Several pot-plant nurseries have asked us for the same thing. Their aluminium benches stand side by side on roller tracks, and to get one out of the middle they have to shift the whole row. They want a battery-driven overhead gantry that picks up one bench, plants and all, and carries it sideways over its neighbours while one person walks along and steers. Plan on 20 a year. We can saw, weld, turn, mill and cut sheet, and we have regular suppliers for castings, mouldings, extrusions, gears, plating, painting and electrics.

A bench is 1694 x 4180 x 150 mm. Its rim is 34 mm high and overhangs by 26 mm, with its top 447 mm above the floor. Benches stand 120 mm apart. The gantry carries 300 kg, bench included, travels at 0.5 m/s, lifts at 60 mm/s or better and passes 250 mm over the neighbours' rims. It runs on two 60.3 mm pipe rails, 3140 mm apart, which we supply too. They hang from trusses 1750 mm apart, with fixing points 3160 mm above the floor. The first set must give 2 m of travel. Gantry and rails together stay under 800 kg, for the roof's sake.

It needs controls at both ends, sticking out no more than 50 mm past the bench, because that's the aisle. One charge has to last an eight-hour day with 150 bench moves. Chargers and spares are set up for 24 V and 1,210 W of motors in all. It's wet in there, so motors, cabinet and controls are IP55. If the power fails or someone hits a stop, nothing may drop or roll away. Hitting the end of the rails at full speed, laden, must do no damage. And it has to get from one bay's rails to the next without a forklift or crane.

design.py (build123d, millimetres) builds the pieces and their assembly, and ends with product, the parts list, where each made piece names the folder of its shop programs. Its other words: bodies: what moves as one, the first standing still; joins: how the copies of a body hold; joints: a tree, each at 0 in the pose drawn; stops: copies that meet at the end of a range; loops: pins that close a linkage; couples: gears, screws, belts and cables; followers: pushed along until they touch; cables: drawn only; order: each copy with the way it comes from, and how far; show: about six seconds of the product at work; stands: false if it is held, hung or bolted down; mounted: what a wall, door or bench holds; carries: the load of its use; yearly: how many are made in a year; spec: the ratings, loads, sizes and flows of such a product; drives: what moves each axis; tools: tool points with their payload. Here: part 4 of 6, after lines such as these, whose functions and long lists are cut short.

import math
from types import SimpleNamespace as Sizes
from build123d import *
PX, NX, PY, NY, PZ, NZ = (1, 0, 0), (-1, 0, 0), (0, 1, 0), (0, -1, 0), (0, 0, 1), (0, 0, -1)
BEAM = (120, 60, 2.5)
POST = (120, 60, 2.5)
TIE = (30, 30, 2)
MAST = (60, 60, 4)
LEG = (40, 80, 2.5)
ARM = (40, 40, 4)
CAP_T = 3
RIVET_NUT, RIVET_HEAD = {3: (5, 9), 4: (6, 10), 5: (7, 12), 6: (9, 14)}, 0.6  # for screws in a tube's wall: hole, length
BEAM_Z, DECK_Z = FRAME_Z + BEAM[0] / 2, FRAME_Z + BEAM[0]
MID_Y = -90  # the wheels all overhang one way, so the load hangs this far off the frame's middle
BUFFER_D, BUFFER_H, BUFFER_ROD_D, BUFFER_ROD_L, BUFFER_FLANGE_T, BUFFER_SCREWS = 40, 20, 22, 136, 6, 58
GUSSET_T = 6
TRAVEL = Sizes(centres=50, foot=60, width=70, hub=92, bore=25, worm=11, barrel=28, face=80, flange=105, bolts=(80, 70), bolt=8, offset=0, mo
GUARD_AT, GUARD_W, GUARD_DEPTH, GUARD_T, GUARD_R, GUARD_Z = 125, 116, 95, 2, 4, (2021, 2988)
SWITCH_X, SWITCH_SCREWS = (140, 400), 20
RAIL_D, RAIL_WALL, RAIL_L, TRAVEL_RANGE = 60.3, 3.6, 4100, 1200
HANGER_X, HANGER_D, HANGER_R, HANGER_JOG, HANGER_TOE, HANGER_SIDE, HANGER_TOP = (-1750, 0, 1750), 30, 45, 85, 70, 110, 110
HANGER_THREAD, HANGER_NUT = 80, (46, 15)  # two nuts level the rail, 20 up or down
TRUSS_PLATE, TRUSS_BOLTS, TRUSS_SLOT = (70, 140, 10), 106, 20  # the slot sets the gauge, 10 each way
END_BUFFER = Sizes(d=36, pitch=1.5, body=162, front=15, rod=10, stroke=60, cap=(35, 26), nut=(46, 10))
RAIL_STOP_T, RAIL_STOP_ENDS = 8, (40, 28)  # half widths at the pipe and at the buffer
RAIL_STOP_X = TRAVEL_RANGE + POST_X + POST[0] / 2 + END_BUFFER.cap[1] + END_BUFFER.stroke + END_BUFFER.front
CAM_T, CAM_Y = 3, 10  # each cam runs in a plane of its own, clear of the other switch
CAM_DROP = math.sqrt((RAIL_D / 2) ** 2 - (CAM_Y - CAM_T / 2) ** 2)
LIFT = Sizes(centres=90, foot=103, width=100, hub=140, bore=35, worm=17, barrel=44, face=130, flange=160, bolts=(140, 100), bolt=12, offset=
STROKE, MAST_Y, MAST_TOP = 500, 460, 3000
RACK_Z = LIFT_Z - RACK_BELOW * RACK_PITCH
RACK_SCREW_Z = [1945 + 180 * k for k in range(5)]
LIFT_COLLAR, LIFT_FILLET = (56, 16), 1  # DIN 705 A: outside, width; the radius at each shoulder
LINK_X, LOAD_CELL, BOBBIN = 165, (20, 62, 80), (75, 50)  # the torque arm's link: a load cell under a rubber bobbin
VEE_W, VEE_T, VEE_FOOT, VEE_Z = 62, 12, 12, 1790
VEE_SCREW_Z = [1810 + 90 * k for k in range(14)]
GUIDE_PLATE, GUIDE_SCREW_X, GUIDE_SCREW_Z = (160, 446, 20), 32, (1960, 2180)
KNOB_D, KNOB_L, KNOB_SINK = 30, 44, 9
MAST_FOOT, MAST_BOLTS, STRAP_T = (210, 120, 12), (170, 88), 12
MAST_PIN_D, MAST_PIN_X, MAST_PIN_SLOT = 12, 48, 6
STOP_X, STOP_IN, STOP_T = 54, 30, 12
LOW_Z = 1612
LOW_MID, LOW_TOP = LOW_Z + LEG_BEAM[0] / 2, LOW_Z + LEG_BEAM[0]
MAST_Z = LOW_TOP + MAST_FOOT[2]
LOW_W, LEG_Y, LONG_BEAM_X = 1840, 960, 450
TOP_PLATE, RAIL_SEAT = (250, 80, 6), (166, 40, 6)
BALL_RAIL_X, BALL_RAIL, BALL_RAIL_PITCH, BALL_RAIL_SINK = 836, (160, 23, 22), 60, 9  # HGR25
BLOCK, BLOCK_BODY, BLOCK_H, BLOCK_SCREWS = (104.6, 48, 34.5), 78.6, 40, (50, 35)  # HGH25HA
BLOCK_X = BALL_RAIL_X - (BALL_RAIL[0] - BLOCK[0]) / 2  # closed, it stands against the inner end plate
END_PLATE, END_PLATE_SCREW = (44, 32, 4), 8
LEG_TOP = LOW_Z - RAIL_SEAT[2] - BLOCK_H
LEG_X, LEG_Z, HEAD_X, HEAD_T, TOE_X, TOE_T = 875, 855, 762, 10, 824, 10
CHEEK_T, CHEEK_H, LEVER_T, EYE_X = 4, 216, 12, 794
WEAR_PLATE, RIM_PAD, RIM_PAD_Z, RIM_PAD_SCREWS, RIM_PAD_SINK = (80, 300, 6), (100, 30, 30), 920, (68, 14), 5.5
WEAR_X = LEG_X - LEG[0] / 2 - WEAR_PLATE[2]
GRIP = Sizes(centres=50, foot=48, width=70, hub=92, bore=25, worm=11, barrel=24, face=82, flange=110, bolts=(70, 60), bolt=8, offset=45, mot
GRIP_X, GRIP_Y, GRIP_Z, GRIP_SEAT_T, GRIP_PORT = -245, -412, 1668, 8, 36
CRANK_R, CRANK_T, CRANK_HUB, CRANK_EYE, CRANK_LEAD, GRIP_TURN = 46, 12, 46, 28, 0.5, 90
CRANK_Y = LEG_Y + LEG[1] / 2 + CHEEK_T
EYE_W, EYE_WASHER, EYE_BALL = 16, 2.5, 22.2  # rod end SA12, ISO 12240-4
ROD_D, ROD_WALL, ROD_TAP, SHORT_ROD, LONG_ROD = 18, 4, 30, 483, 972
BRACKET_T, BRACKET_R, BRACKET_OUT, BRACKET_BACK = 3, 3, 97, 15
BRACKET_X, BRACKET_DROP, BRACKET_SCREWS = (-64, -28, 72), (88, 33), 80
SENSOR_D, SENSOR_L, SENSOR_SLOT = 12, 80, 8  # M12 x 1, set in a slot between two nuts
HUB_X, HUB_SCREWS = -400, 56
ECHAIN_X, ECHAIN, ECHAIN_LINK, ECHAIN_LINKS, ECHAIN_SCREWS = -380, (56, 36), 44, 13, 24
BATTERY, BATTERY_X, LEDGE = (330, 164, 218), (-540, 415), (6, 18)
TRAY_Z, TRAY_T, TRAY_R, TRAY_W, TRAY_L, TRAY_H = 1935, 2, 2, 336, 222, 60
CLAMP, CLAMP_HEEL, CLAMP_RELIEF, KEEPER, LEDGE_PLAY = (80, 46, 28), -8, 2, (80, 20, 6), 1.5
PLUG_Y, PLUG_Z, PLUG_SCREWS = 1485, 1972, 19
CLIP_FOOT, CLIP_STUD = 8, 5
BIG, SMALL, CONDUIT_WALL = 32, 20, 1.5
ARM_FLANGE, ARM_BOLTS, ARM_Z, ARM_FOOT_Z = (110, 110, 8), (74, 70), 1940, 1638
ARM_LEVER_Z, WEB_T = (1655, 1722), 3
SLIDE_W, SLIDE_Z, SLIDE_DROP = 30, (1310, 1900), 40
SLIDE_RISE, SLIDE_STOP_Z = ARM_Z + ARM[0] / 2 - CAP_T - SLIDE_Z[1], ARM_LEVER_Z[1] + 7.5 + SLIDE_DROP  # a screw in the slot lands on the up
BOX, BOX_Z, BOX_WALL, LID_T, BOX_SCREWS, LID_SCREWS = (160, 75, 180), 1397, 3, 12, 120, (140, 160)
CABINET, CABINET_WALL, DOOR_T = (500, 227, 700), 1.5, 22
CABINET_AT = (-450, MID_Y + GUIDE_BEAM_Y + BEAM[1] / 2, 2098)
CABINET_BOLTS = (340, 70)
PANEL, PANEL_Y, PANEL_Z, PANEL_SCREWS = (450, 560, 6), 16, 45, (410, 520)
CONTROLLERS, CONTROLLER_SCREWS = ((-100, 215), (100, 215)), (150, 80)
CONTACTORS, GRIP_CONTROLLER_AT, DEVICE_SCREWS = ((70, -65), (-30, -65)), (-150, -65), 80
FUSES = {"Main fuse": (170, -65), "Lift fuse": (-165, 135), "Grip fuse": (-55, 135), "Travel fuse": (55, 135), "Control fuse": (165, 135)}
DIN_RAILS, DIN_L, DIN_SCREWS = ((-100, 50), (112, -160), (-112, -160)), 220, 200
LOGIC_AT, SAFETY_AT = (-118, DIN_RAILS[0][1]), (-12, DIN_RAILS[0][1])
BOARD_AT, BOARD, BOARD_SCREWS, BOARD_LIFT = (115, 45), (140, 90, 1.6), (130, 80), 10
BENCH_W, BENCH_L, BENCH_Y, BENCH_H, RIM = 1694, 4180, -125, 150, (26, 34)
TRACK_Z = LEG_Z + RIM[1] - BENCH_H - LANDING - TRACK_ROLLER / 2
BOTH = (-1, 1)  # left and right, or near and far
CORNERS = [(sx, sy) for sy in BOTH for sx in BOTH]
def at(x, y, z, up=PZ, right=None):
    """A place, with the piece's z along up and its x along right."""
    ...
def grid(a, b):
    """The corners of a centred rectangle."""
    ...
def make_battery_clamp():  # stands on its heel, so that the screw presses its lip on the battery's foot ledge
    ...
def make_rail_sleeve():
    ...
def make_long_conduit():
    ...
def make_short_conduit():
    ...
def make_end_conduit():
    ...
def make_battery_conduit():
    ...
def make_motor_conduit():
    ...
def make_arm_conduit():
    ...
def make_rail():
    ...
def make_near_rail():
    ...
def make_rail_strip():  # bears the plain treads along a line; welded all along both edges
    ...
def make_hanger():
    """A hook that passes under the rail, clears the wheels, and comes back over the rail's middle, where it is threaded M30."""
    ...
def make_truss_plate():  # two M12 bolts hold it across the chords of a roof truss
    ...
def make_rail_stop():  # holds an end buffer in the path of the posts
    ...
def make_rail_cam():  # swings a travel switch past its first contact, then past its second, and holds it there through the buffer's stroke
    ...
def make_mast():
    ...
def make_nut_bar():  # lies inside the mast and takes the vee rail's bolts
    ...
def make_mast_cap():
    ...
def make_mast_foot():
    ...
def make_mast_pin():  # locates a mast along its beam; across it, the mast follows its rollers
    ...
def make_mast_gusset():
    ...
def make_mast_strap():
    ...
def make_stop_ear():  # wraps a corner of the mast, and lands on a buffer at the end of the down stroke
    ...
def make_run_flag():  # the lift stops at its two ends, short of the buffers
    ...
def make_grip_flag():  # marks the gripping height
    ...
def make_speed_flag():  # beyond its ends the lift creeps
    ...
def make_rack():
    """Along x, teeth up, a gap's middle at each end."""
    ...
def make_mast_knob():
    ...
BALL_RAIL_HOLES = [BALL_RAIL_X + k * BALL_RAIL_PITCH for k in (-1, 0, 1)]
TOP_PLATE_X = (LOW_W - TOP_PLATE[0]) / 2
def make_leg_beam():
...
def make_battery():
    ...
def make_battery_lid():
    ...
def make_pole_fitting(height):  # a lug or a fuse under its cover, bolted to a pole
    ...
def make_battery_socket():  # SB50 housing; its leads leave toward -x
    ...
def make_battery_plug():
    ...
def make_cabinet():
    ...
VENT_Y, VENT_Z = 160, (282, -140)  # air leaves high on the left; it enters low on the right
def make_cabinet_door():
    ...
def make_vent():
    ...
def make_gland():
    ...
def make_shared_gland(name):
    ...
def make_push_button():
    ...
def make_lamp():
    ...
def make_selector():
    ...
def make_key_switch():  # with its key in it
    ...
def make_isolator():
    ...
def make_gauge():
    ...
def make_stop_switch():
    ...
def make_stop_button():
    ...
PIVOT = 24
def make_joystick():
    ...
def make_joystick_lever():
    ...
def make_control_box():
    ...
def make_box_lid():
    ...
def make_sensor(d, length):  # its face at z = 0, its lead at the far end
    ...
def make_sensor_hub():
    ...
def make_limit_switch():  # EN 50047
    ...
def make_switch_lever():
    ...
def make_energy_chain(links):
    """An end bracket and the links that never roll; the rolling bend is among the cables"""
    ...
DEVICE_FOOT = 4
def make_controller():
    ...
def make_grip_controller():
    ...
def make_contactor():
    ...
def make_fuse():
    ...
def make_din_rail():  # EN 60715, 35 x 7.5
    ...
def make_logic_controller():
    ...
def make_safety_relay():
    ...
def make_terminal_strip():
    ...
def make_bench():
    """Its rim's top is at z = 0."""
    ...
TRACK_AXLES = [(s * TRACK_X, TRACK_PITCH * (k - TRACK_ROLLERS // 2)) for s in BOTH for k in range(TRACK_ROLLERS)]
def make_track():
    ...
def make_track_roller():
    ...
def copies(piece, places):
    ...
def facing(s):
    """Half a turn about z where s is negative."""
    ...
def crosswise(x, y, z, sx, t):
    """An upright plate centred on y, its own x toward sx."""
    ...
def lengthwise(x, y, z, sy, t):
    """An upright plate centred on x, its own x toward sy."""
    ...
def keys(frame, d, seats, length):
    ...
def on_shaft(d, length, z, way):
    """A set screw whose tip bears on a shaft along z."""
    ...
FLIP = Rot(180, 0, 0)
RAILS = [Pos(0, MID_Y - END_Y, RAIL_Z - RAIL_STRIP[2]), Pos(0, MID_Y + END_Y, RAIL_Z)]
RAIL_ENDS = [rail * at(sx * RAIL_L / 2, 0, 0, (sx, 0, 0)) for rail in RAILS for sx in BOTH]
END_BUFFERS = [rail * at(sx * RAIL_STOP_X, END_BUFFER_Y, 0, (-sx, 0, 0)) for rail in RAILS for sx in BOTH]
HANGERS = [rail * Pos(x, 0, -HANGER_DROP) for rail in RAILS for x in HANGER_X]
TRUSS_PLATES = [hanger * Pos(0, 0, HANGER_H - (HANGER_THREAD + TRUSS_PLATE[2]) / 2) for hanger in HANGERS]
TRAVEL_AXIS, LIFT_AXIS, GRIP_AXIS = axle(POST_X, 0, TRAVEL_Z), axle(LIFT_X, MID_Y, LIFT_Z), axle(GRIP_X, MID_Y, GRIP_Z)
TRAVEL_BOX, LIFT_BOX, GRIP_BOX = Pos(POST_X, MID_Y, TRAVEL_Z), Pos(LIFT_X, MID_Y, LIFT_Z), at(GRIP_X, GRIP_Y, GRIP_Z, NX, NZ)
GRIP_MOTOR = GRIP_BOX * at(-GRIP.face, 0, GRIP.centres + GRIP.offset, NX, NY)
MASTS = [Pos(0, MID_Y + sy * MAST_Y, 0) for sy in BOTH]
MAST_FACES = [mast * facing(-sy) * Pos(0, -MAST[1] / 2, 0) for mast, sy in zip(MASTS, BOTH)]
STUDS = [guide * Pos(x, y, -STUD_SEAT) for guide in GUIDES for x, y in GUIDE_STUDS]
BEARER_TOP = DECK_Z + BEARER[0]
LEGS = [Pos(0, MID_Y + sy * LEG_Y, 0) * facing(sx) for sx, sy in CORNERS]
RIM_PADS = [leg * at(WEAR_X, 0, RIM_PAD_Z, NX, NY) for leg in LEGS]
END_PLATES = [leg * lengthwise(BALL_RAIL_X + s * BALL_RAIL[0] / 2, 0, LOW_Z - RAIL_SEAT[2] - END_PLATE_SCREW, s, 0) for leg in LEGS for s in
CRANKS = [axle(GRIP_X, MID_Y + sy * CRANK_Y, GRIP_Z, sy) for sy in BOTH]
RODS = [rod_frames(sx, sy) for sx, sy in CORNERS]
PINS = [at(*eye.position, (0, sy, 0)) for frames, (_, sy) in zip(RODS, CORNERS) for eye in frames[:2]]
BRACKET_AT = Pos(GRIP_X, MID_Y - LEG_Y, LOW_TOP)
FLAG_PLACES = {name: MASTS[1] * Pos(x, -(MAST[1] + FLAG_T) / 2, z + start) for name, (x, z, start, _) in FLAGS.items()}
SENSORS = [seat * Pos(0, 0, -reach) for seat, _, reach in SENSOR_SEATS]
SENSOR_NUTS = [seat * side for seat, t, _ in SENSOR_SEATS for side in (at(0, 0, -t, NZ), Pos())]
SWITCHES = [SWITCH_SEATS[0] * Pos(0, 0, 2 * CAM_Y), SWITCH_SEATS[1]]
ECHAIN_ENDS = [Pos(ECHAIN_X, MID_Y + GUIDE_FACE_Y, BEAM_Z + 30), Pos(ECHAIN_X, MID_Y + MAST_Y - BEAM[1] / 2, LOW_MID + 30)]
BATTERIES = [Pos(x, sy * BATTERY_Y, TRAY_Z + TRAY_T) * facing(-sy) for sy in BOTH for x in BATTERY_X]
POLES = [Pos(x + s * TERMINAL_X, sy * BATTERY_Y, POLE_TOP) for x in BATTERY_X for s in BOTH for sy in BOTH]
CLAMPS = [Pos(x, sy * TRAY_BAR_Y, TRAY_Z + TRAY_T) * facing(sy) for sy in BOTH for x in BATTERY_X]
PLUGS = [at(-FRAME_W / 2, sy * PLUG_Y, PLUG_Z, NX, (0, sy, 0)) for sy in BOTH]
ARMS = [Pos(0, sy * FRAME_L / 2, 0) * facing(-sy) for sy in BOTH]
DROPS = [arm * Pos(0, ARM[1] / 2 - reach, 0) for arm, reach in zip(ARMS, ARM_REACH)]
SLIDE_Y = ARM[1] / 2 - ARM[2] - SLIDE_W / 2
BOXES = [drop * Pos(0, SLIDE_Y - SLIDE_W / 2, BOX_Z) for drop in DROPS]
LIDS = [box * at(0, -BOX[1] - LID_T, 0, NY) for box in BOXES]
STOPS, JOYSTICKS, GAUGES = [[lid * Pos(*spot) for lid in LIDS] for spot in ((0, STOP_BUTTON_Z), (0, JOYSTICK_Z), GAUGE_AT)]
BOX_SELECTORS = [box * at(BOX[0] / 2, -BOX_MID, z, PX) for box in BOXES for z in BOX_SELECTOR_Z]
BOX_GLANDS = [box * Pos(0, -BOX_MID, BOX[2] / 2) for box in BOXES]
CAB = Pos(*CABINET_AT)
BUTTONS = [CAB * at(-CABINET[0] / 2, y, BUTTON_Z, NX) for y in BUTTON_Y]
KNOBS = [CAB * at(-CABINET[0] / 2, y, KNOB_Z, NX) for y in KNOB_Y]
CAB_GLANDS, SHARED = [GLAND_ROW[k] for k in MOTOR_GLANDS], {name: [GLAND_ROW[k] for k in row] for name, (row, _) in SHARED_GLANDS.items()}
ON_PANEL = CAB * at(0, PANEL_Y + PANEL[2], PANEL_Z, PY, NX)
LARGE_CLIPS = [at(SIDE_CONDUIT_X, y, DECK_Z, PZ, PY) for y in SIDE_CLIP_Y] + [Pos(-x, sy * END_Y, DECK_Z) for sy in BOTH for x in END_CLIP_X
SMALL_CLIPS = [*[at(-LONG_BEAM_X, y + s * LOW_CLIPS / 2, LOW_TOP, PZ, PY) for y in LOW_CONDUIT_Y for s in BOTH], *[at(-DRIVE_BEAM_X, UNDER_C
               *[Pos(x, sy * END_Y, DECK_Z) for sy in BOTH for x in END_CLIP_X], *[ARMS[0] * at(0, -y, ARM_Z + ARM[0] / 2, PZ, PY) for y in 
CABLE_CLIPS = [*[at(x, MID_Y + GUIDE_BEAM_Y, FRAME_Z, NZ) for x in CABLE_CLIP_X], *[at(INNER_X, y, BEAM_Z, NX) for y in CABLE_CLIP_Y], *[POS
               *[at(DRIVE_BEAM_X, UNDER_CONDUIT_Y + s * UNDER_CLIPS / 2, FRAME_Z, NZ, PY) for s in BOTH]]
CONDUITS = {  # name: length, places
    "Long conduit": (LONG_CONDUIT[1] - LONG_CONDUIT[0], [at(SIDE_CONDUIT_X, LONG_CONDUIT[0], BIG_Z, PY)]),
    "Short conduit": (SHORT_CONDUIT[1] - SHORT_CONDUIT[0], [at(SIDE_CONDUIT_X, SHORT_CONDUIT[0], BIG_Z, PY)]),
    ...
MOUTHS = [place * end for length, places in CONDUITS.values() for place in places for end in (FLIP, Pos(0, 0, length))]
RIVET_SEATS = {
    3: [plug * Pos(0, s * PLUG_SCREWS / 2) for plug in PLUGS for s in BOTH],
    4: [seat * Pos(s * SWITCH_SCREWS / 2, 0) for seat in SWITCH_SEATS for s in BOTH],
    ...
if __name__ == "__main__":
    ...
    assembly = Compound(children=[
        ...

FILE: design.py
        *copies(make_ring(10.5, 20, 2), [r * Pos(0, 0, STUD_SEAT + GUIDE_PLATE[2]) for r in STUDS]),  # Roller washer
        *copies(make_lock_nut(10), [r * Pos(0, 0, STUD_SEAT + GUIDE_PLATE[2] + 2) for r in STUDS]),  # Roller nut
        *copies(make_mast(), [mast * Pos(0, 0, MAST_Z) * facing(-sy) for mast, sy in zip(MASTS, BOTH)]),  # Mast
        *copies(make_nut_bar(), [face * Pos(0, MAST[2], VEE_Z) for face in MAST_FACES]),  # Nut bar
        *copies(make_mast_cap(), [mast * Pos(0, 0, MAST_TOP - CAP_T) for mast in MASTS]),  # Mast cap
        *copies(make_mast_foot(), [mast * Pos(0, 0, LOW_TOP) for mast in MASTS]),  # Mast foot
        *copies(make_mast_gusset(), [face * crosswise(s * MAST[0] / 2, 2 * MAST[2] + GUSSET_T / 2, MAST_Z, s, GUSSET_T) for face in MAST_FACES for s in BOTH]),  # Mast gusset
        *copies(make_stop_ear(), [mast * at(0, 0, BEARER_TOP + BUFFER_H + STROKE + (3 - sy) * STOP_T / 2, (0, 0, sy)) for mast, sy in zip(MASTS, BOTH)]),  # Stop ear
        FLAG_PLACES["Run flag"] * make_run_flag(),  # Run flag-1
        FLAG_PLACES["Grip flag"] * make_grip_flag(),  # Grip flag-1
        FLAG_PLACES["Speed flag"] * make_speed_flag(),  # Speed flag-1
        *copies(make_rack(), [mast * at(-MAST[0] / 2, 0, RACK_Z, NX, PZ) for mast in MASTS]),  # Rack
        *copies(make_cap_screw(8, 75), [mast * at(MAST[0] / 2, 0, z, PX) for mast in MASTS for z in RACK_SCREW_Z]),  # Rack screw
        *copies(make_vee_rail(), [face * Pos(0, 0, VEE_Z) for face in MAST_FACES]),  # Vee rail
        *copies(make_bolt(8, 40), [face * at(0, -VEE_FOOT - VEE_T, z, NY) for face in MAST_FACES for z in VEE_SCREW_Z[:-1]]),  # Vee rail bolt
        *copies(make_mast_knob(), [face * at(0, -VEE_FOOT - VEE_T, VEE_SCREW_Z[-1], NY) for face in MAST_FACES]),  # Mast knob
        *copies(make_cap_screw(8, 75), [face * at(0, KNOB_SINK - KNOB_L - VEE_FOOT - VEE_T, VEE_SCREW_Z[-1], NY) for face in MAST_FACES]),  # Knob screw
        *copies(make_mast_strap(), [mast * Pos(s * MAST_BOLTS[0] / 2, 0, LOW_Z - STRAP_T) for mast in MASTS for s in BOTH]),  # Mast strap
        *copies(make_bolt(10, 160), [mast * Pos(x, y, MAST_Z) for mast in MASTS for x, y in grid(*MAST_BOLTS)]),  # Mast bolt
        *copies(make_lock_nut(10), [mast * at(x, y, LOW_Z - STRAP_T, NZ) for mast in MASTS for x, y in grid(*MAST_BOLTS)]),  # Mast nut
        # Lower frame and grip
        *copies(make_leg_beam(), [Pos(0, MID_Y + sy * LEG_Y, LOW_MID) for sy in BOTH]),  # Leg beam
        *copies(make_leg_beam_cap(), [leg * at(LOW_W / 2 - CAP_T, 0, LOW_MID, PX) for leg in LEGS]),  # Leg beam cap
        *copies(make_long_beam(), [Pos(sx * LONG_BEAM_X, MID_Y, LOW_MID) for sx in BOTH]),  # Long beam
        *copies(make_mast_beam(), [mast * Pos(0, 0, LOW_MID) for mast in MASTS]),  # Mast beam
        *copies(make_mast_pin(), [mast * Pos(s * MAST_PIN_X, 0, LOW_Z) for mast in MASTS for s in BOTH]),  # Mast pin
        *copies(make_rail_sleeve(), [leg * Pos(x, 0, LOW_Z) for leg in LEGS for x in BALL_RAIL_HOLES]),  # Rail sleeve
        *copies(make_top_plate(), [leg * Pos(TOP_PLATE_X, 0, LOW_TOP) for leg in LEGS]),  # Top plate
        *copies(make_rail_seat(), [leg * Pos(BALL_RAIL_X, 0, LOW_Z - RAIL_SEAT[2]) for leg in LEGS]),  # Rail seat
        Pos(GRIP_X, GRIP_Y, LOW_Z) * make_grip_seat(),  # Grip seat-1
        *copies(make_ball_rail(), [leg * at(BALL_RAIL_X, 0, LOW_Z - RAIL_SEAT[2], NZ) for leg in LEGS]),  # Ball rail
        *copies(make_ball_carriage(), [leg * at(BLOCK_X, 0, LOW_Z - RAIL_SEAT[2], NZ) for leg in LEGS]),  # Ball carriage
        *copies(make_cap_screw(6, 150), [leg * at(x, 0, LOW_Z - RAIL_SEAT[2] - BALL_RAIL[2] + BALL_RAIL_SINK, NZ) for leg in LEGS for x in BALL_RAIL_HOLES]),  # Ball rail screw
        *copies(make_rail_end_plate(), END_PLATES),  # Rail end plate
        *copies(make_button_screw(6, 16), [plate * Pos(0, 0, END_PLATE[2]) for plate in END_PLATES]),  # End plate screw
        *copies(make_leg(), [leg * Pos(LEG_X, 0, LEG_Z) for leg in LEGS]),  # Leg
        *copies(make_leg_head(), [leg * Pos(BLOCK_X, 0, LEG_TOP - HEAD_T) for leg in LEGS]),  # Leg head
        *copies(make_leg_cheek(), [leg * crosswise(LEG_X, s * (LEG[1] + CHEEK_T) / 2, LEG_TOP, 1, CHEEK_T) for leg in LEGS for s in BOTH]),  # Leg cheek
        *copies(make_leg_lever(), [crosswise(sx * EYE_X, MID_Y + sy * (CRANK_Y + LEVER_T / 2), GRIP_Z, sx, LEVER_T) for sx, sy in CORNERS]),  # Leg lever
        *copies(make_toe(), [leg * Pos(LEG_X, 0, LEG_Z - TOE_T) for leg in LEGS]),  # Toe
        *copies(make_wear_plate(), [leg * at(WEAR_X + WEAR_PLATE[2], 0, LEG_Z, NX, NY) for leg in LEGS]),  # Wear plate
        *copies(make_cap_screw(6, 16), [leg * at(BLOCK_X + x, y, LEG_TOP - HEAD_T, NZ) for leg in LEGS for x, y in grid(*BLOCK_SCREWS)]),  # Leg screw
        *copies(make_rim_pad(), RIM_PADS),  # Rim pad
        *copies(make_cap_screw(5, 30), [pad * Pos(x, y, RIM_PAD[2] - RIM_PAD_SINK) for pad in RIM_PADS for x, y in grid(*RIM_PAD_SCREWS)]),  # Pad screw
        GRIP_BOX * make_gearbox(GRIP),  # Grip gearbox-1
        GRIP_AXIS * Pos(0, 0, GRIP_Y - MID_Y) * make_worm_wheel(GRIP),  # Grip worm wheel-1
        GRIP_BOX * at(0, 0, GRIP.centres, NX) * make_worm(GRIP),  # Grip worm-1
        GRIP_MOTOR * make_motor(GRIP),  # Grip motor-1
        GRIP_MOTOR * make_rotor(GRIP),  # Grip rotor-1
        GRIP_MOTOR * Pos(0, 0, GRIP.body) * make_fan_cover(GRIP),  # Grip fan cover-1
        GRIP_AXIS * make_grip_shaft(),  # Grip shaft-1
        *copies(make_crank(), CRANKS),  # Crank
        *copies(make_crank_key(), keys(GRIP_AXIS, GRIP.bore, GRIP_SHAFT_KEYS, CRANK_SEAT)),  # Crank key
        *copies(make_crank_spacer(), [crank * Pos(0, 0, -CRANK_GAP) for crank in CRANKS]),  # Crank spacer
        *copies(make_set_screw(6, 10), [crank * on_shaft(GRIP.bore, 10, CRANK_T / 2, PY) for crank in CRANKS]),  # Crank screw
        *copies(make_short_rod(), [frames[2] for frames in RODS[::2]]),  # Short rod
        *copies(make_long_rod(), [frames[2] for frames in RODS[1::2]]),  # Long rod
        *copies(make_rod_end(), [eye for frames in RODS for eye in frames[:2]]),  # Rod end
        *copies(make_rod_ball(), PINS),  # Rod end ball
        *copies(make_thin_nut(12, 18, 6), [frames[2] * at(0, 0, s * length / 2, (0, 0, s)) for frames, length in zip(RODS, 2 * (SHORT_ROD, LONG_ROD)) for s in BOTH]),  # Rod nut
        *copies(make_ring(13, 24, 2.5), [pin * Pos(0, 0, -EYE_W / 2 - EYE_WASHER) for pin in PINS]),  # Pin washer
        *copies(make_cap_screw(12, 30), [pin * Pos(0, 0, EYE_W / 2) for pin in PINS]),  # Pin screw
        # Sensors and cable ways
        BRACKET_AT * make_sensor_bracket(),  # Sensor bracket-1
        *copies(make_sensor(SENSOR_D, SENSOR_L), SENSORS),  # Sensor
        *copies(make_thin_nut(SENSOR_D, 17, 4), SENSOR_NUTS),  # Sensor nut
        Pos(HUB_X, MID_Y - LEG_Y, LOW_TOP) * make_sensor_hub(),  # Sensor hub-1
        *copies(make_limit_switch(), SWITCHES),  # Travel switch
        *copies(make_switch_lever(), SWITCHES),  # Switch lever
        *copies(make_pillar(4, 8, 2 * CAM_Y, 12), RIVET_SEATS[4][:2]),  # Switch pillar
        *copies(make_cap_screw(4, 40), [switch * Pos(s * SWITCH_SCREWS / 2, 0, 30) for switch in SWITCHES for s in BOTH]),  # Switch screw
        ECHAIN_ENDS[0] * make_energy_chain(1),  # Energy chain anchor-1
        ECHAIN_ENDS[1] * make_energy_chain(ECHAIN_LINKS),  # Energy chain-1
        *copies(make_cap_screw(5, 16), [BRACKET_AT * Pos(s * BRACKET_SCREWS / 2, 0, BRACKET_T) for s in BOTH] + [Pos(HUB_X + s * HUB_SCREWS / 2, MID_Y - LEG_Y, LOW_TOP + 6) for s in BOTH]),  # Bracket screw
        *copies(make_button_screw(5, 16), [end * at(s * ECHAIN_SCREWS / 2, -4, 0, NY) for end in ECHAIN_ENDS for s in BOTH]),  # Anchor screw
        *copies(make_long_conduit(), CONDUITS["Long conduit"][1]),  # Long conduit
        *copies(make_short_conduit(), CONDUITS["Short conduit"][1]),  # Short conduit
        *copies(make_end_conduit(), CONDUITS["End conduit"][1]),  # End conduit
        *copies(make_battery_conduit(), CONDUITS["Battery conduit"][1]),  # Battery conduit
        *copies(make_motor_conduit(), CONDUITS["Motor conduit"][1]),  # Motor conduit
        *copies(make_arm_conduit(), CONDUITS["Arm conduit"][1]),  # Arm conduit
        *copies(make_conduit_bush(BIG), MOUTHS[:8]),  # Large bush
        *copies(make_conduit_bush(SMALL), MOUTHS[8:]),  # Small bush
        *copies(make_clip(BIG), LARGE_CLIPS),  # Large clip
        *copies(make_clip(SMALL), SMALL_CLIPS + CABLE_CLIPS),  # Small clip
        *copies(make_rivet_nut(3), RIVET_SEATS[3]),  # Rivet nut M3
        *copies(make_rivet_nut(4), RIVET_SEATS[4]),  # Rivet nut M4
        *copies(make_rivet_nut(5), RIVET_SEATS[5]),  # Rivet nut M5
        *copies(make_rivet_nut(6), RIVET_SEATS[6]),  # Rivet nut M6
        # Batteries
        *copies(make_battery(), BATTERIES),  # Battery
        *copies(make_battery_lid(), [b * Pos(0, 0, BATTERY[2] - 18) for b in BATTERIES]),  # Battery lid
        *copies(make_pole_fitting(18), POLES[:2]),  # Pole fuse
        *copies(make_pole_fitting(11), POLES[2:]),  # Pole lug
        *copies(make_battery_clamp(), CLAMPS),  # Battery clamp
        *copies(make_cap_screw(8, 75), [clamp * Pos(0, 0, CLAMP[2]) for clamp in CLAMPS]),  # Clamp screw
        *copies(make_lock_nut(8), [clamp * at(0, 0, -TRAY_T - TIE[0], NZ) for clamp in CLAMPS]),  # Clamp nut
        *copies(make_battery_socket(), PLUGS),  # Battery socket
        *copies(make_battery_plug(), PLUGS),  # Battery plug
        *copies(make_cap_screw(3, 25), [plug * Pos(0, s * PLUG_SCREWS / 2, 16) for plug in PLUGS for s in BOTH]),  # Socket screw
        # Drop arms and control boxes
        *copies(make_arm_flange(), [arm * at(0, 0, BEAM_Z, NY) for arm in ARMS]),  # Arm flange
        ARMS[0] * Pos(0, 0, ARM_Z) * make_near_arm(),  # Near arm-1
        ARMS[1] * Pos(0, 0, ARM_Z) * make_far_arm(),  # Far arm-1
        *copies(make_drop_tube(), [drop * Pos(0, 0, ARM_FOOT_Z) for drop in DROPS]),  # Drop tube
        *copies(make_drop_cap(), [drop * Pos(0, 0, ARM_FOOT_Z + DROP_L) for drop in DROPS]),  # Drop cap
        *copies(make_near_web(), [DROPS[0] * lengthwise(s * (ARM[0] + WEB_T) / 2, -ARM[1] / 2, ARM_Z + ARM[0] / 2, 1, WEB_T) for s in BOTH]),  # Near web
        *copies(make_far_web(), [DROPS[1] * lengthwise(s * (ARM[0] + WEB_T) / 2, -ARM[1] / 2, ARM_Z + ARM[0] / 2, 1, WEB_T) for s in BOTH]),  # Far web
        *copies(make_ring(10.5, 20, 2), [arm * at(x, -ARM_FLANGE[2], BEAM_Z + z, NY) for arm in ARMS for x, z in grid(*ARM_BOLTS)]),  # Arm washer
        *copies(make_bolt(10, 90), [arm * at(x, -ARM_FLANGE[2] - 2, BEAM_Z + z, NY) for arm in ARMS for x, z in grid(*ARM_BOLTS)]),  # Arm bolt
        *copies(make_lock_nut(10), [arm * at(x, BEAM[1], BEAM_Z + z, PY) for arm in ARMS for x, z in grid(*ARM_BOLTS)]),  # Arm nut
        *copies(make_slide(), [drop * Pos(0, SLIDE_Y, SLIDE_Z[0]) for drop in DROPS]),  # Slide
        *copies(make_cap_screw(4, 10), [drop * at(0, SLIDE_Y - SLIDE_SIDE[5][0], SLIDE_STOP_Z, NY) for drop in DROPS]),  # Slide stop
        *copies(make_thin_nut(8, 14, 6.5), [drop * at(0, -ARM[1] / 2, z, NY) for drop in DROPS for z in ARM_LEVER_Z]),  # Weld nut
        *copies(make_clamp_lever(), [drop * at(0, -ARM[1] / 2, z, NY, PZ) * Rot(0, 0, -40) for drop in DROPS for z in ARM_LEVER_Z]),  # Clamp lever
        *copies(make_control_box(), BOXES),  # Control box
        *copies(make_cap_screw(6, 25), [box * at(0, -BOX_WALL, s * BOX_SCREWS / 2, NY) for box in BOXES for s in BOTH]),  # Box screw
        *copies(make_box_lid(), [box * Pos(0, -BOX[1], 0) for box in BOXES]),  # Box lid
        *copies(make_cap_screw(4, 16), [lid * Pos(x, y, -4) for lid in LIDS for x, y in grid(*LID_SCREWS)]),  # Lid screw
        *copies(make_stop_switch(), STOPS),  # Stop switch
        *copies(make_stop_button(), STOPS),  # Stop button
        *copies(make_joystick(), JOYSTICKS),  # Joystick
        *copies(make_joystick_lever(), [j * Pos(0, 0, PIVOT) for j in JOYSTICKS]),  # Joystick lever
        *copies(make_gauge(), GAUGES),  # Charge gauge
        *copies(make_selector(), BOX_SELECTORS + KNOBS[2:]),  # Selector
        *copies(make_thin_nut(22, 27, 6), [d * Pos(0, 0, -BOX_WALL) * FLIP for d in STOPS + JOYSTICKS + GAUGES + BOX_SELECTORS] + [d * Pos(0, 0, -CABINET_WALL) * FLIP for d in BUTTONS + KNOBS]),  # Panel nut
        *copies(make_gland(), BOX_GLANDS + CAB_GLANDS),  # Gland
        *copies(make_thin_nut(25, 32, 6), [g * Pos(0, 0, -BOX_WALL) * FLIP for g in BOX_GLANDS] + [g * Pos(0, 0, -CABINET_WALL) * FLIP for g in CAB_GLANDS]),  # Gland nut
        # Cabinet
        CAB * make_cabinet(),  # Cabinet-1
        *copies(make_vent(), [CAB * lengthwise(s * CABINET[0] / 2, VENT_Y, z, s, 0) for s, z in zip(BOTH, VENT_Z)]),  # Vent
        CAB * Pos(0, CABINET[1], 0) * make_cabinet_door(),  # Cabinet door-1

        *copies(make_ring(8.4, 16, 1.6), [at(CABINET_AT[0] + x, CABINET_AT[1] + CABINET_WALL, BEAM_Z + z, PY) for x, z in grid(*CABINET_BOLTS)]),  # Cabinet washer
        *copies(make_cap_screw(8, 75), [at(CABINET_AT[0] + x, CABINET_AT[1] + CABINET_WALL + 1.6, BEAM_Z + z, PY) for x, z in grid(*CABINET_BOLTS)]),  # Cabinet screw
        *copies(make_lock_nut(8), [at(CABINET_AT[0] + x, CABINET_AT[1] - BEAM[1], BEAM_Z + z, NY) for x, z in grid(*CABINET_BOLTS)]),  # Cabinet nut
        BUTTONS[0] * make_lamp(),  # Lamp-1
        *copies(make_push_button(), BUTTONS[1:]),  # Push button
        KNOBS[0] * make_key_switch(),  # Key switch-1
        KNOBS[1] * make_isolator(),  # Isolator-1
        *copies(make_shared_gland("Battery gland"), SHARED["Battery gland"]),  # Battery gland
        *copies(make_shared_gland("Station gland"), SHARED["Station gland"]),  # Station gland
        *copies(make_shared_gland("Grip gland"), SHARED["Grip gland"]),  # Grip gland
        *copies(make_shared_gland("Sensor gland"), SHARED["Sensor gland"]),  # Sensor gland
        *copies(make_thin_nut(32, 41, 6), [g * Pos(0, 0, -CABINET_WALL) * FLIP for row in SHARED.values() for g in row]),  # Large gland nut
        ON_PANEL * Pos(0, 0, -PANEL[2]) * make_mounting_panel(),  # Mounting panel-1
        *copies(make_cap_screw(6, 16), [ON_PANEL * Pos(x, y) for x, y in grid(*PANEL_SCREWS)]),  # Panel screw
        *copies(make_controller(), [ON_PANEL * Pos(*spot) for spot in CONTROLLERS]),  # Motor controller
        ON_PANEL * Pos(*GRIP_CONTROLLER_AT) * make_grip_controller(),  # Grip controller-1
        *copies(make_contactor(), [ON_PANEL * Pos(*spot) for spot in CONTACTORS]),  # Contactor
        ON_PANEL * Pos(*FUSES["Main fuse"]) * make_fuse(),  # Main fuse-1
        ON_PANEL * Pos(*FUSES["Lift fuse"]) * make_fuse(),  # Lift fuse-1
        ON_PANEL * Pos(*FUSES["Travel fuse"]) * make_fuse(),  # Travel fuse-1
        ON_PANEL * Pos(*FUSES["Grip fuse"]) * make_fuse(),  # Grip fuse-1
        ON_PANEL * Pos(*FUSES["Control fuse"]) * make_fuse(),  # Control fuse-1
        *copies(make_din_rail(), [ON_PANEL * Pos(*spot) for spot in DIN_RAILS]),  # DIN rail
        *copies(make_cap_screw(4, 10), [ON_PANEL * Pos(x, y, DEVICE_FOOT) for x, y in CONTROLLER_SPOTS + DEVICE_SPOTS] + [ON_PANEL * Pos(x, y, 1) for x, y in DIN_SPOTS]),  # Device screw
        ON_PANEL * Pos(*LOGIC_AT) * make_logic_controller(),  # Logic controller-1
        ON_PANEL * Pos(*SAFETY_AT) * make_safety_relay(),  # Safety relay-1
        ON_PANEL * Pos(*DIN_RAILS[1]) * make_terminal_strip(),  # Terminal strip-1
        ON_PANEL * Pos(*DIN_RAILS[2]) * make_terminal_strip(),  # Signal strip-1
        *copies(make_pillar(3, 5.5, BOARD_LIFT, 7), [ON_PANEL * Pos(x, y) for x, y in BOARD_SPOTS]),  # Board pillar
        ON_PANEL * Pos(*BOARD_AT, BOARD_LIFT) * make_relay_board(),  # Relay board-1
        *copies(make_cap_screw(3, 6), [ON_PANEL * Pos(x, y, BOARD_LIFT + BOARD[2]) for x, y in BOARD_SPOTS]),  # Board screw
        # Rails and bench
        RAILS[1] * make_rail(),  # Rail-1
        RAILS[0] * make_near_rail(),  # Near rail-1
        RAILS[0] * Pos(0, 0, RAIL_D / 2) * make_rail_strip(),  # Rail strip-1
        *copies(make_hanger(), HANGERS),  # Hanger
        *copies(make_truss_plate(), TRUSS_PLATES),  # Truss plate
        *copies(make_thin_nut(HANGER_D, *HANGER_NUT), [plate * side for plate in TRUSS_PLATES for side in (FLIP, Pos(0, 0, TRUSS_PLATE[2]))]),  # Hanger nut
        *copies(make_rail_stop(), [rail * lengthwise(sx * (RAIL_STOP_X + RAIL_STOP_T / 2), 0, 0, 1, RAIL_STOP_T) for rail in RAILS for sx in BOTH]),  # Rail stop
        *copies(make_end_buffer(), END_BUFFERS),  # End buffer
        *copies(make_end_buffer_plunger(), END_BUFFERS),  # End buffer plunger
        *copies(make_thin_nut(END_BUFFER.d, *END_BUFFER.nut), [b * side for b in END_BUFFERS for side in (Pos(), at(0, 0, -RAIL_STOP_T, NZ))]),  # End buffer nut
        *copies(make_near_rail_plug(), RAIL_ENDS[:2]),  # Near rail plug
        *copies(make_rail_plug(), RAIL_ENDS[2:]),  # Rail plug
        *copies(make_rail_cam(), [RAILS[1] * crosswise(x + sx * TRAVEL_RANGE, sx * CAM_Y, -CAM_DROP, -sx, CAM_T) for sx, x in zip(BOTH, SWITCH_X)]),  # Rail cam
        Pos(0, BENCH_Y, LEG_Z + RIM[1]) * make_bench(),  # Bench-1
        Pos(0, BENCH_Y, 0) * make_track(),  # Track-1
        *copies(make_track_roller(), [at(x, BENCH_Y + y, TRACK_Z, PX) for x, y in TRACK_AXLES]),  # Track roller
    ])


# ---------------------------------------------------------------- the product: pieces
BLUE, DARK_BLUE, GREY, ZINC = "#0b5aa0 paint", "#16305a paint", "#b9bcb6 paint", "zinc steel"
S235, S355, C45, ALUMINIUM = "mild steel S235", "structural steel S355", "steel C45", "aluminium 6061-T6"
PITCH = {3: 0.5, 4: 0.7, 5: 0.8, 6: 1, 8: 1.25, 10: 1.5, 12: 1.75, 20: 2.5, 30: 3.5}
TRAVEL_UNIT = "gear motor: worm gearbox size 50, 10:1, with DC brake motor 24 V 370 W 1500 rpm, IP55"
LIFT_UNIT = "gear motor: worm gearbox size 90, 80:1, with DC brake motor 24 V 750 W 1500 rpm, IP55"
GRIP_UNIT = "gear motor: helical-worm gearbox size 50, 240:1, with DC motor 24 V 90 W 1500 rpm, IP55"
GUIDE_UNIT = "linear ball guide HGH25HA on a 160 rail with tapped ends"
END_BUFFER_UNIT = "hydraulic shock absorber M36 x 1.5, stroke 60, 250 J, self-compensating for 300 to 1500 kg, with PU cap and end stop, nickel plated"
CABINET_UNIT = "steel enclosure 500 x 700 x 250 with gasketed door and filter vents, IP55"


def made(folder, material=S235, finish=BLUE, **more):
    return {"folder": folder, "material": material, "finish": finish, **more}


def bought(name, finish, grams, *threads, **more):
    return {"bought": name, "finish": finish, "grams": grams, **({"threads": list(threads)} if threads else {}), **more}


def thread(d, start, end, pitch=None):
    return {"male": True, "d": d, "pitch": pitch or PITCH[d], "from": [0, 0, start], "to": [0, 0, end]}


def tap(d, mouth, along, depth, pitch=None):
    return {"male": False, "d": d, "pitch": pitch or PITCH[d], "from": list(mouth), "to": [m + a * depth for m, a in zip(mouth, along)]}


def foot_threads(g):
    return [tap(g.bolt, (g.foot, y, x) if g.offset else (x, y, -g.foot), NX if g.offset else PZ, 2 * g.bolt - 2) for x, y in grid(*g.bolts)]


def circlip(size, grams):
    return bought(f"circlip {size}", "blackened steel", grams, material="spring steel", flexible=True)


def shared_gland(cables):
    return bought(f"cable gland M32 x 1.5, IP68, with a seal for cables of {cables}", "light grey plastic", 34, thread(32, 0, -10, 1.5))


NECK = thread(22, 0, -14, 1)
PARTS_LIST = {  # name: copies, piece
    # Upper frame
    "End beam": (2, made("end_beam")),
    "Left side beam": (1, made("left_side_beam")),
    "Right side beam": (1, made("right_side_beam")),
    "Guide beam": (1, made("guide_beam")),
    "Cabinet beam": (1, made("cabinet_beam")),
    "Drive beam": (2, made("drive_beam")),
    "Bearer": (2, made("bearer")),
    "Bearer plug": (4, bought("ribbed tube plug 80 x 50", "black plastic", 14, material="LDPE")),
    "Upright": (2, made("upright")),
    "Beam cap": (10, made("beam_cap")),
    "Cell bracket": (1, made("cell_bracket")),
    "Travel seat": (1, made("travel_seat")),
    "Brace lug": (4, made("brace_lug")),
    "Stop plate": (2, made("stop_plate", S355)),
    "Sensor plate": (1, made("sensor_plate")),
    "Tray bar": (2, made("tray_bar")),
    "Battery tray": (4, made("battery_tray")),
    "Battery keeper": (4, made("battery_keeper")),
    "Beam sleeve": (16, made("beam_sleeve")),
    "Small sleeve": (14, made("small_sleeve")),
    "Bearer sleeve": (4, made("bearer_sleeve")),
    "Foot sleeve": (16, made("foot_sleeve")),
    "Tray sleeve": (4, made("tray_sleeve")),
    "Rating plate": (1, made("rating_plate", "aluminium 5052-H32", "aluminium")),
    "Buffer flange": (4, made("buffer_flange", finish=ZINC)),
    "Buffer rod": (4, made("buffer_rod", finish=ZINC)),
    "Buffer screw": (8, {"bought": "ISO4762 M6x20"}),
    "Buffer": (6, bought("rubber buffer 40 x 20 with M8 stud", "black rubber", 50, thread(8, 0, -12), material="rubber NR")),
    # Portals
    "Idle post": (2, made("idle_post")),
    "Drive post": (2, made("drive_post")),
    "Post foot": (4, made("post_foot")),
    "Post gusset": (8, made("post_gusset")),
    "Counter plate": (4, made("counter_plate", finish=ZINC)),
    "Post bolt": (16, {"bought": "ISO4017 M8x150"}),
    "Post nut": (16, {"bought": "ISO7040 M8"}),
    "Tie": (1, made("tie")),
    "Switch tie": (1, made("switch_tie")),
    "Post sleeve": (4, made("post_sleeve")),
    "Brace": (4, made("brace")),
    "Brace sleeve": (8, made("brace_sleeve")),
    "Brace plug": (8, bought("ribbed tube plug 40 x 20", "black plastic", 4, material="LDPE")),
    "Brace bolt": (4, {"bought": "ISO4017 M10x160"}),
    "Lug bolt": (4, {"bought": "ISO4017 M10x40"}),
    "Brace nut": (8, {"bought": "ISO7040 M10"}),
    # Wheels
    "Axle sleeve": (2, made("axle_sleeve", S355)),
    "Housing pad": (2, made("housing_pad")),
    "Axle housing": (2, made("axle_housing", S355, ZINC)),
    "Housing screw": (8, {"bought": "ISO4762 M8x20"}),
    "Housing circlip": (2, circlip("DIN 472 55 x 2", 8)),
    "Idle axle": (2, made("idle_axle", C45, ZINC)),
    "Drive axle": (2, made("drive_axle", C45, ZINC)),
    "Idle wheel": (1, made("idle_wheel", C45, ZINC)),
    "Idle guide wheel": (1, made("idle_guide_wheel", C45, ZINC)),
    "Drive wheel": (1, made("drive_wheel", C45, ZINC)),
    "Drive guide wheel": (1, made("drive_guide_wheel", C45, ZINC)),
    "Wheel bearing inner ring": (4, {"bought": "BEARING 6005"}),
    "Wheel bearing outer ring": (4, {"bought": "BEARING 6005"}),
    "Axle bearing inner ring": (4, bought("sealed ball bearing 6006-2RS, 30 x 55 x 13", "steel", 45)),
    "Axle bearing outer ring": (4, bought("sealed ball bearing 6006-2RS, 30 x 55 x 13", "steel", 75)),
    "Bearing spacer": (2, made("bearing_spacer", C45, ZINC)),
    "Drive spacer": (2, made("drive_spacer", C45, ZINC)),
    "Axle washer": (2, {"bought": "ISO7089 M20"}),
    "Axle nut": (2, {"bought": "ISO7040 M20"}),
    "Axle spacer": (2, made("axle_spacer", C45, ZINC)),
    "End washer": (6, made("end_washer", finish=ZINC)),
    "End screw": (6, {"bought": "ISO7380 M8x20"}),
    # Travel drive
    "Travel gearbox": (1, bought(TRAVEL_UNIT, "aluminium", 2200, *foot_threads(TRAVEL), material="aluminium")),
    "Travel worm wheel": (1, bought(TRAVEL_UNIT, "bronze", 1000)),
    "Travel worm": (1, bought(TRAVEL_UNIT, "steel", 270)),
    "Travel motor": (1, bought(TRAVEL_UNIT, "aluminium", 4000)),
    "Travel rotor": (1, bought(TRAVEL_UNIT, "steel", 2000)),
    "Travel brake": (1, bought(TRAVEL_UNIT, "blackened steel", 1000)),
    "Travel fan cover": (1, bought(TRAVEL_UNIT, ZINC, 200)),
    "Near travel shaft": (1, made("near_travel_shaft", C45, "steel")),
    "Far travel shaft": (1, made("far_travel_shaft", C45, "steel")),
    "Coupling": (1, made("coupling", C45, ZINC)),
    "Coupling screw": (2, {"bought": "ISO4026 M6x10"}),
    "Long key": (6, bought("parallel key DIN 6885 A 8 x 7 x 50", "steel", 21)),
    "Short key": (6, bought("parallel key DIN 6885 A 8 x 7 x 20", "steel", 8)),
    "Bearing pad": (4, made("bearing_pad")),
    "Flange unit": (4, bought("flanged ball bearing unit UCFL205", DARK_BLUE, 450, material="cast iron")),
    "Flange insert": (4, bought("flanged ball bearing unit UCFL205", "steel", 175, tap(6, (17, 0, INSERT_SCREW), NX, 4.5))),
    "Flange washer": (8, {"bought": "ISO7089 M12"}),
    "Flange screw": (8, {"bought": "ISO4762 M12x30"}),
    "Insert screw": (6, {"bought": "ISO4026 M6x6"}),
    "Sprocket": (4, bought("sprocket 08B-1, 16 teeth, bore 25 with keyway", "blackened steel", 370, tap(6, (-24, 0, 20), PX, 11.5))),
    "Sprocket washer": (2, {"bought": "ISO7089 M24"}),
    "Sprocket screw": (4, {"bought": "ISO4026 M6x10"}),
    "Chain": (2, bought("roller chain 08B-1, 146 links", "blackened steel", 1280)),
    "Tension plate": (2, made("tension_plate", finish=ZINC)),
    "Tension pin": (2, made("tension_pin", S355, ZINC)),
    "Jockey roller": (2, made("jockey_roller", "acetal (POM)", "black plastic")),
    "Jockey washer": (2, {"bought": "ISO7089 M6"}),
    "Jockey screw": (2, {"bought": "ISO7380 M6x10"}),
    "Tension washer": (4, {"bought": "ISO7089 M6"}),
    "Tension screw": (4, {"bought": "ISO4762 M6x20"}),
    "Guard pillar": (4, bought("hexagon spacer M6 x 95, male and female", ZINC, 58, thread(6, 0, -9), tap(6, (0, 0, GUARD_AT - POST[1] / 2), NZ, 13))),
    "Chain guard": (1, made("chain_guard", "PC", "clear")),
    "Far chain guard": (1, made("far_chain_guard", "PC", "clear")),
    "Guard floor": (2, made("guard_floor", finish=ZINC)),
    "Floor screw": (4, {"bought": "ISO7380 M4x6"}),
    "Guard washer": (4, {"bought": "ISO7089 M6"}),
    "Guard screw": (4, {"bought": "ISO7380 M6x12"}),
    "Port plug": (1, bought("snap-in hole plug 42", "light grey plastic", 5, material="LDPE")),
    # Lift
    "Lift gearbox": (1, bought(LIFT_UNIT, DARK_BLUE, 7300, *foot_threads(LIFT), material="aluminium")),
    "Lift worm wheel": (1, bought(LIFT_UNIT, "bronze", 4200)),
    "Lift worm": (1, bought(LIFT_UNIT, "steel", 1500)),
    "Lift motor": (1, bought(LIFT_UNIT, "dark grey paint", 7000)),
    "Lift rotor": (1, bought(LIFT_UNIT, "steel", 3500)),
    "Lift brake": (1, bought(LIFT_UNIT, "blackened steel", 1800)),
    "Lift fan cover": (1, bought(LIFT_UNIT, BLUE, 400)),
    "Torque arm": (1, made("torque_arm", S355)),
    "Lift gearbox screw": (4, {"bought": "ISO4017 M12x30"}),
    "Load cell": (1, bought("S-type force sensor 2 kN, push and pull, M12, 24 V, 4-20 mA, IP67", "nickel", 600, tap(12, (0, 0, 0), PZ, 18), tap(12, (0, 0, LOAD_CELL[2]), NZ, 18))),
    "Bobbin": (1, bought("rubber-metal mount 75 x 50, M12 male and female", "black rubber", 430, thread(12, 0, -15), tap(12, (0, 0, BOBBIN[1]), NZ, 18))),
    "Link bolt": (2, {"bought": "ISO4017 M12x25"}),
    "Gearbox screw": (8, {"bought": "ISO4762 M8x20"}),
    "Lift shaft": (1, made("lift_shaft", C45, ZINC)),
    "Lift key": (1, bought("parallel key DIN 6885 A 10 x 8 x 100", "steel", 61)),
    "Lift collar": (2, bought("shaft collar DIN 705 A 35", ZINC, 185, tap(8, (LIFT_COLLAR[0] / 2, 0, LIFT_COLLAR[1] / 2), NX, (LIFT_COLLAR[0] - LIFT.bore) / 2))),
    "Collar screw": (2, {"bought": "ISO4026 M8x10"}),
    "Pillow block": (2, bought("pillow block ball bearing unit UCP206", DARK_BLUE, 950, material="cast iron")),
    "Pillow insert": (2, bought("pillow block ball bearing unit UCP206", "steel", 205, tap(6, (19.5, 0, INSERT_SCREW), NX, 4.5))),
    "Pillow washer": (4, {"bought": "ISO7089 M12"}),
    "Pillow screw": (4, {"bought": "ISO4762 M12x120"}),
    "Pillow nut": (4, {"bought": "ISO7040 M12"}),
    "Pinion": (2, made("pinion", C45, ZINC)),
    "Pinion spacer": (2, made("pinion_spacer", C45, ZINC)),
    "Pinion screw": (2, {"bought": "ISO4026 M6x10"}),
    "Guide plate": (2, made("guide_plate", ALUMINIUM, "aluminium")),
    "Guide washer": (8, {"bought": "ISO7089 M10"}),
    "Guide screw": (8, {"bought": "ISO4762 M10x80"}),
    "Roller": (8, bought("vee guide roller 52 with bearing and eccentric stud", "steel", 230)),
    "Roller stud": (8, bought("vee guide roller 52 with bearing and eccentric stud", "steel", 160, thread(10, STUD_SEAT + 17, STUD_SEAT + 36))),
    "Roller washer": (8, {"bought": "ISO7089 M10"}),
    "Roller nut": (8, {"bought": "ISO7040 M10"}),
    "Mast": (2, made("mast")),
    "Nut bar": (2, made("nut_bar")),
    "Mast cap": (2, made("mast_cap")),
    "Mast foot": (2, made("mast_foot", S355)),
    "Mast gusset": (4, made("mast_gusset")),
    "Stop ear": (2, made("stop_ear", S355)),
    "Run flag": (1, made("run_flag")),
    "Grip flag": (1, made("grip_flag")),
    "Speed flag": (1, made("speed_flag")),
    "Rack": (2, made("rack", C45, ZINC)),
    "Rack screw": (10, {"bought": "ISO4762 M8x75"}),
    "Vee rail": (2, bought("hardened double-vee guide rail 62 x 1210", "steel", 9300)),
    "Vee rail bolt": (26, {"bought": "ISO4017 M8x40"}),
    "Mast knob": (2, made("mast_knob", C45, ZINC)),
    "Knob screw": (2, {"bought": "ISO4762 M8x75"}),
    "Mast strap": (4, made("mast_strap", S355)),
    "Mast bolt": (8, {"bought": "ISO4017 M10x160"}),
    "Mast nut": (8, {"bought": "ISO7040 M10"}),
    # Lower frame and grip
    "Leg beam": (2, made("leg_beam")),
    "Leg beam cap": (4, made("leg_beam_cap")),
    "Long beam": (2, made("long_beam")),
    "Mast beam": (2, made("mast_beam")),
    "Mast pin": (4, made("mast_pin")),
    "Rail sleeve": (12, made("rail_sleeve")),
    "Top plate": (4, made("top_plate")),
    "Rail seat": (4, made("rail_seat")),
    "Grip seat": (1, made("grip_seat")),
    "Ball rail": (4, bought(GUIDE_UNIT, "steel", 510, *[tap(6, (s * BALL_RAIL[0] / 2, 0, END_PLATE_SCREW), (-s, 0, 0), 14) for s in BOTH])),
    "Ball carriage": (4, bought(GUIDE_UNIT, "blackened steel", 690, *[tap(6, (x, y, BLOCK_H), NZ, 8) for x, y in grid(*BLOCK_SCREWS)])),
    "Ball rail screw": (12, {"bought": "ISO4762 M6x150"}),
    "Rail end plate": (8, made("rail_end_plate", finish=ZINC)),
    "End plate screw": (8, {"bought": "ISO7380 M6x16"}),
    "Leg": (4, made("leg")),
    "Leg head": (4, made("leg_head")),
    "Leg cheek": (8, made("leg_cheek")),
    "Leg lever": (4, made("leg_lever")),
    "Toe": (4, made("toe", S355)),
    "Wear plate": (4, made("wear_plate")),
    "Leg screw": (16, {"bought": "ISO4762 M6x16"}),
    "Rim pad": (4, made("rim_pad", ALUMINIUM, "aluminium")),
    "Pad screw": (16, {"bought": "ISO4762 M5x30"}),
    "Grip gearbox": (1, bought(GRIP_UNIT, "aluminium", 2400, *foot_threads(GRIP), material="aluminium")),
    "Grip worm wheel": (1, bought(GRIP_UNIT, "bronze", 1000)),
    "Grip worm": (1, bought(GRIP_UNIT, "steel", 700)),
    "Grip motor": (1, bought(GRIP_UNIT, "aluminium", 1800)),
    "Grip rotor": (1, bought(GRIP_UNIT, "steel", 900)),
    "Grip fan cover": (1, bought(GRIP_UNIT, ZINC, 120)),
    "Grip shaft": (1, made("grip_shaft", C45, "steel")),
    "Crank": (2, made("crank", S355, ZINC)),
    "Crank key": (2, bought("parallel key DIN 6885 B 8 x 7 x 14", "steel", 6)),
    "Crank spacer": (2, made("crank_spacer", finish=ZINC)),
    "Crank screw": (2, {"bought": "ISO4026 M6x10"}),
    "Short rod": (2, made("short_rod", finish=ZINC)),
    "Long rod": (2, made("long_rod", finish=ZINC)),
    "Rod end": (8, bought("rod end bearing SA12", ZINC, 65, thread(12, -21, -54))),
    "Rod end ball": (8, bought("rod end bearing SA12", "steel", 25)),
    "Rod nut": (8, {"bought": "ISO4035 M12"}),
    "Pin washer": (8, {"bought": "ISO7089 M12"}),
    "Pin screw": (8, {"bought": "ISO4762 M12x30"}),
    # Sensors and cable ways
    "Sensor bracket": (1, made("sensor_bracket", finish=ZINC)),
    "Sensor": (5, bought("inductive sensor M12 x 80, flush, range 4 mm, 24 V, IP67", "nickel", 30, thread(SENSOR_D, 0, SENSOR_L - 4, 1))),
    "Sensor nut": (10, bought("sensor lock nut M12 x 1", "nickel", 4, tap(SENSOR_D, (0, 0, 0), PZ, 4, 1))),
    "Sensor hub": (1, bought("sensor distributor, two M8 sockets, IP67", "grey plastic", 60)),
    "Travel switch": (2, bought("roller lever limit switch EN 50047, two staggered NC contacts, IP67", "grey plastic", 80)),
    "Switch lever": (2, bought("roller lever limit switch EN 50047, two staggered NC contacts, IP67", ZINC, 35)),
    "Switch pillar": (2, bought("hexagon spacer M4 x 20, male and female", ZINC, 8, thread(4, 0, -7), tap(4, (0, 0, 2 * CAM_Y), NZ, 12))),
    "Switch screw": (4, {"bought": "ISO4762 M4x40"}),
    "Energy chain anchor": (1, bought("energy chain 56 x 36, fixed end link", "black plastic", 70)),
    "Energy chain": (1, bought("energy chain 56 x 36, R65", "black plastic", 700)),
    "Bracket screw": (4, {"bought": "ISO4762 M5x16"}),
    "Anchor screw": (4, {"bought": "ISO7380 M5x16"}),
    "Long conduit": (1, made("long_conduit", finish=ZINC)),
    "Short conduit": (1, made("short_conduit", finish=ZINC)),
    "End conduit": (2, made("end_conduit", finish=ZINC)),
    "Battery conduit": (2, made("battery_conduit", finish=ZINC)),
    "Motor conduit": (3, made("motor_conduit", finish=ZINC)),
    "Arm conduit": (1, made("arm_conduit", finish=ZINC)),
    "Large bush": (8, bought("push-on conduit end bush 32", "grey plastic", 3, material="LDPE")),
    "Small bush": (12, bought("push-on conduit end bush 20", "grey plastic", 2, material="LDPE")),
    "Large clip": (9, bought("conduit clip 32 with M5 stud", ZINC, 28, thread(CLIP_STUD, 0, -10))),
    "Small clip": (23, bought("conduit clip 20 with M5 stud", ZINC, 20, thread(CLIP_STUD, 0, -10))),
    "Rivet nut M3": (4, bought("knurled rivet nut M3, small countersunk head", ZINC, 1, tap(3, (0, 0, 0), NZ, RIVET_NUT[3][1]))),
    "Rivet nut M4": (4, bought("knurled rivet nut M4, small countersunk head", ZINC, 1, tap(4, (0, 0, 0), NZ, RIVET_NUT[4][1]))),
    "Rivet nut M5": (40, bought("knurled rivet nut M5, small countersunk head", ZINC, 2, tap(5, (0, 0, 0), NZ, RIVET_NUT[5][1]))),
    "Rivet nut M6": (16, bought("knurled rivet nut M6, small countersunk head", ZINC, 4, tap(6, (0, 0, 0), NZ, RIVET_NUT[6][1]))),
    # Batteries
    "Battery": (4, bought("lead-acid traction battery 12 V 90 Ah", "light grey plastic", 24400, material="PP")),
    "Battery lid": (4, bought("lead-acid traction battery 12 V 90 Ah", "#e0302c plastic", 600, *[tap(8, (s * TERMINAL_X, 0, 30), NZ, 14) for s in BOTH], material="PP")),
    "Pole fuse": (2, bought("battery terminal fuse 80 A with M8 bolt and cover", "#c0281e plastic", 45, thread(8, 0, -11))),
    "Pole lug": (6, bought("battery terminal lug 16 mm2 with M8 bolt and cover", "black plastic", 25, thread(8, 0, -11))),
    "Battery clamp": (4, made("battery_clamp", ALUMINIUM, "aluminium")),
    "Clamp screw": (4, {"bought": "ISO4762 M8x75"}),
    "Clamp nut": (4, {"bought": "ISO7040 M8"}),
    "Battery socket": (2, bought("keyed two-pole battery connector pair SB50", "grey plastic", 45)),
    "Battery plug": (2, bought("keyed two-pole battery connector pair SB50", "#c0281e plastic", 45)),
    "Socket screw": (4, {"bought": "ISO4762 M3x25"}),
    # Drop arms and control boxes
    "Arm flange": (2, made("arm_flange")),
    "Near arm": (1, made("near_arm")),
    "Far arm": (1, made("far_arm")),
    "Drop tube": (2, made("drop_tube")),
    "Drop cap": (2, made("drop_cap")),
    "Near web": (2, made("near_web")),
    "Far web": (2, made("far_web")),
    "Arm washer": (8, {"bought": "ISO7089 M10"}),
    "Arm bolt": (8, {"bought": "ISO4017 M10x90"}),
    "Arm nut": (8, {"bought": "ISO7040 M10"}),
    "Slide": (2, made("slide", "aluminium 6063-T6", "aluminium")),
    "Slide stop": (2, {"bought": "ISO4762 M4x10"}),
    "Weld nut": (4, bought("weld nut DIN 929 M8", BLUE, 5, tap(8, (0, 0, 0), PZ, 6.5), material=S235)),
    "Clamp lever": (4, bought("clamping lever screw M8 x 25", "black plastic", 70, thread(8, 10, -14.5))),
    "Control box": (2, bought("control box 160 x 180 x 75, IP65", GREY, 900, *[tap(4, (x, -BOX[1], z), PY, 12) for x, z in grid(*LID_SCREWS)], material="aluminium")),
    "Box screw": (4, {"bought": "ISO4762 M6x25"}),
    "Box lid": (2, bought("control box lid 160 x 180 with gasket", GREY, 280, material="aluminium")),
    "Lid screw": (8, {"bought": "ISO4762 M4x16"}),
    "Stop switch": (2, bought("emergency stop 22 mm, two NC contacts, IP65", "#e8c818 plastic", 60, NECK)),
    "Stop button": (2, bought("emergency stop 22 mm, two NC contacts, IP65", "#e0302c plastic", 20)),
    "Joystick": (2, bought("two-axis joystick switch 22 mm, spring centred, IP65", "black plastic", 180, NECK)),
    "Joystick lever": (2, bought("two-axis joystick switch 22 mm, spring centred, IP65", "black plastic", 70)),
    "Charge gauge": (2, bought("battery charge gauge 24 V, 22 mm", "white plastic", 25, NECK)),
    "Selector": (5, bought("selector switch 22 mm, IP65", "black plastic", 45, NECK)),
    "Panel nut": (17, bought("panel nut M22 x 1", "black plastic", 3, tap(22, (0, 0, 0), PZ, 6, 1))),
    "Gland": (4, bought("cable gland M25 x 1.5, IP68", "light grey plastic", 18, thread(25, 0, -10, 1.5))),
    "Gland nut": (4, bought("gland lock nut M25 x 1.5", "light grey plastic", 4, tap(25, (0, 0, 0), PZ, 6, 1.5))),
    # Cabinet
    "Cabinet": (1, bought(CABINET_UNIT, GREY, 11000, *[tap(6, (x, PANEL_Y, PANEL_Z + z), NY, 12) for x, z in grid(*PANEL_SCREWS)], material="steel")),
    "Vent": (2, bought(CABINET_UNIT, "light grey plastic", 110)),
    "Cabinet door": (1, bought(CABINET_UNIT, GREY, 4500, material="steel")),
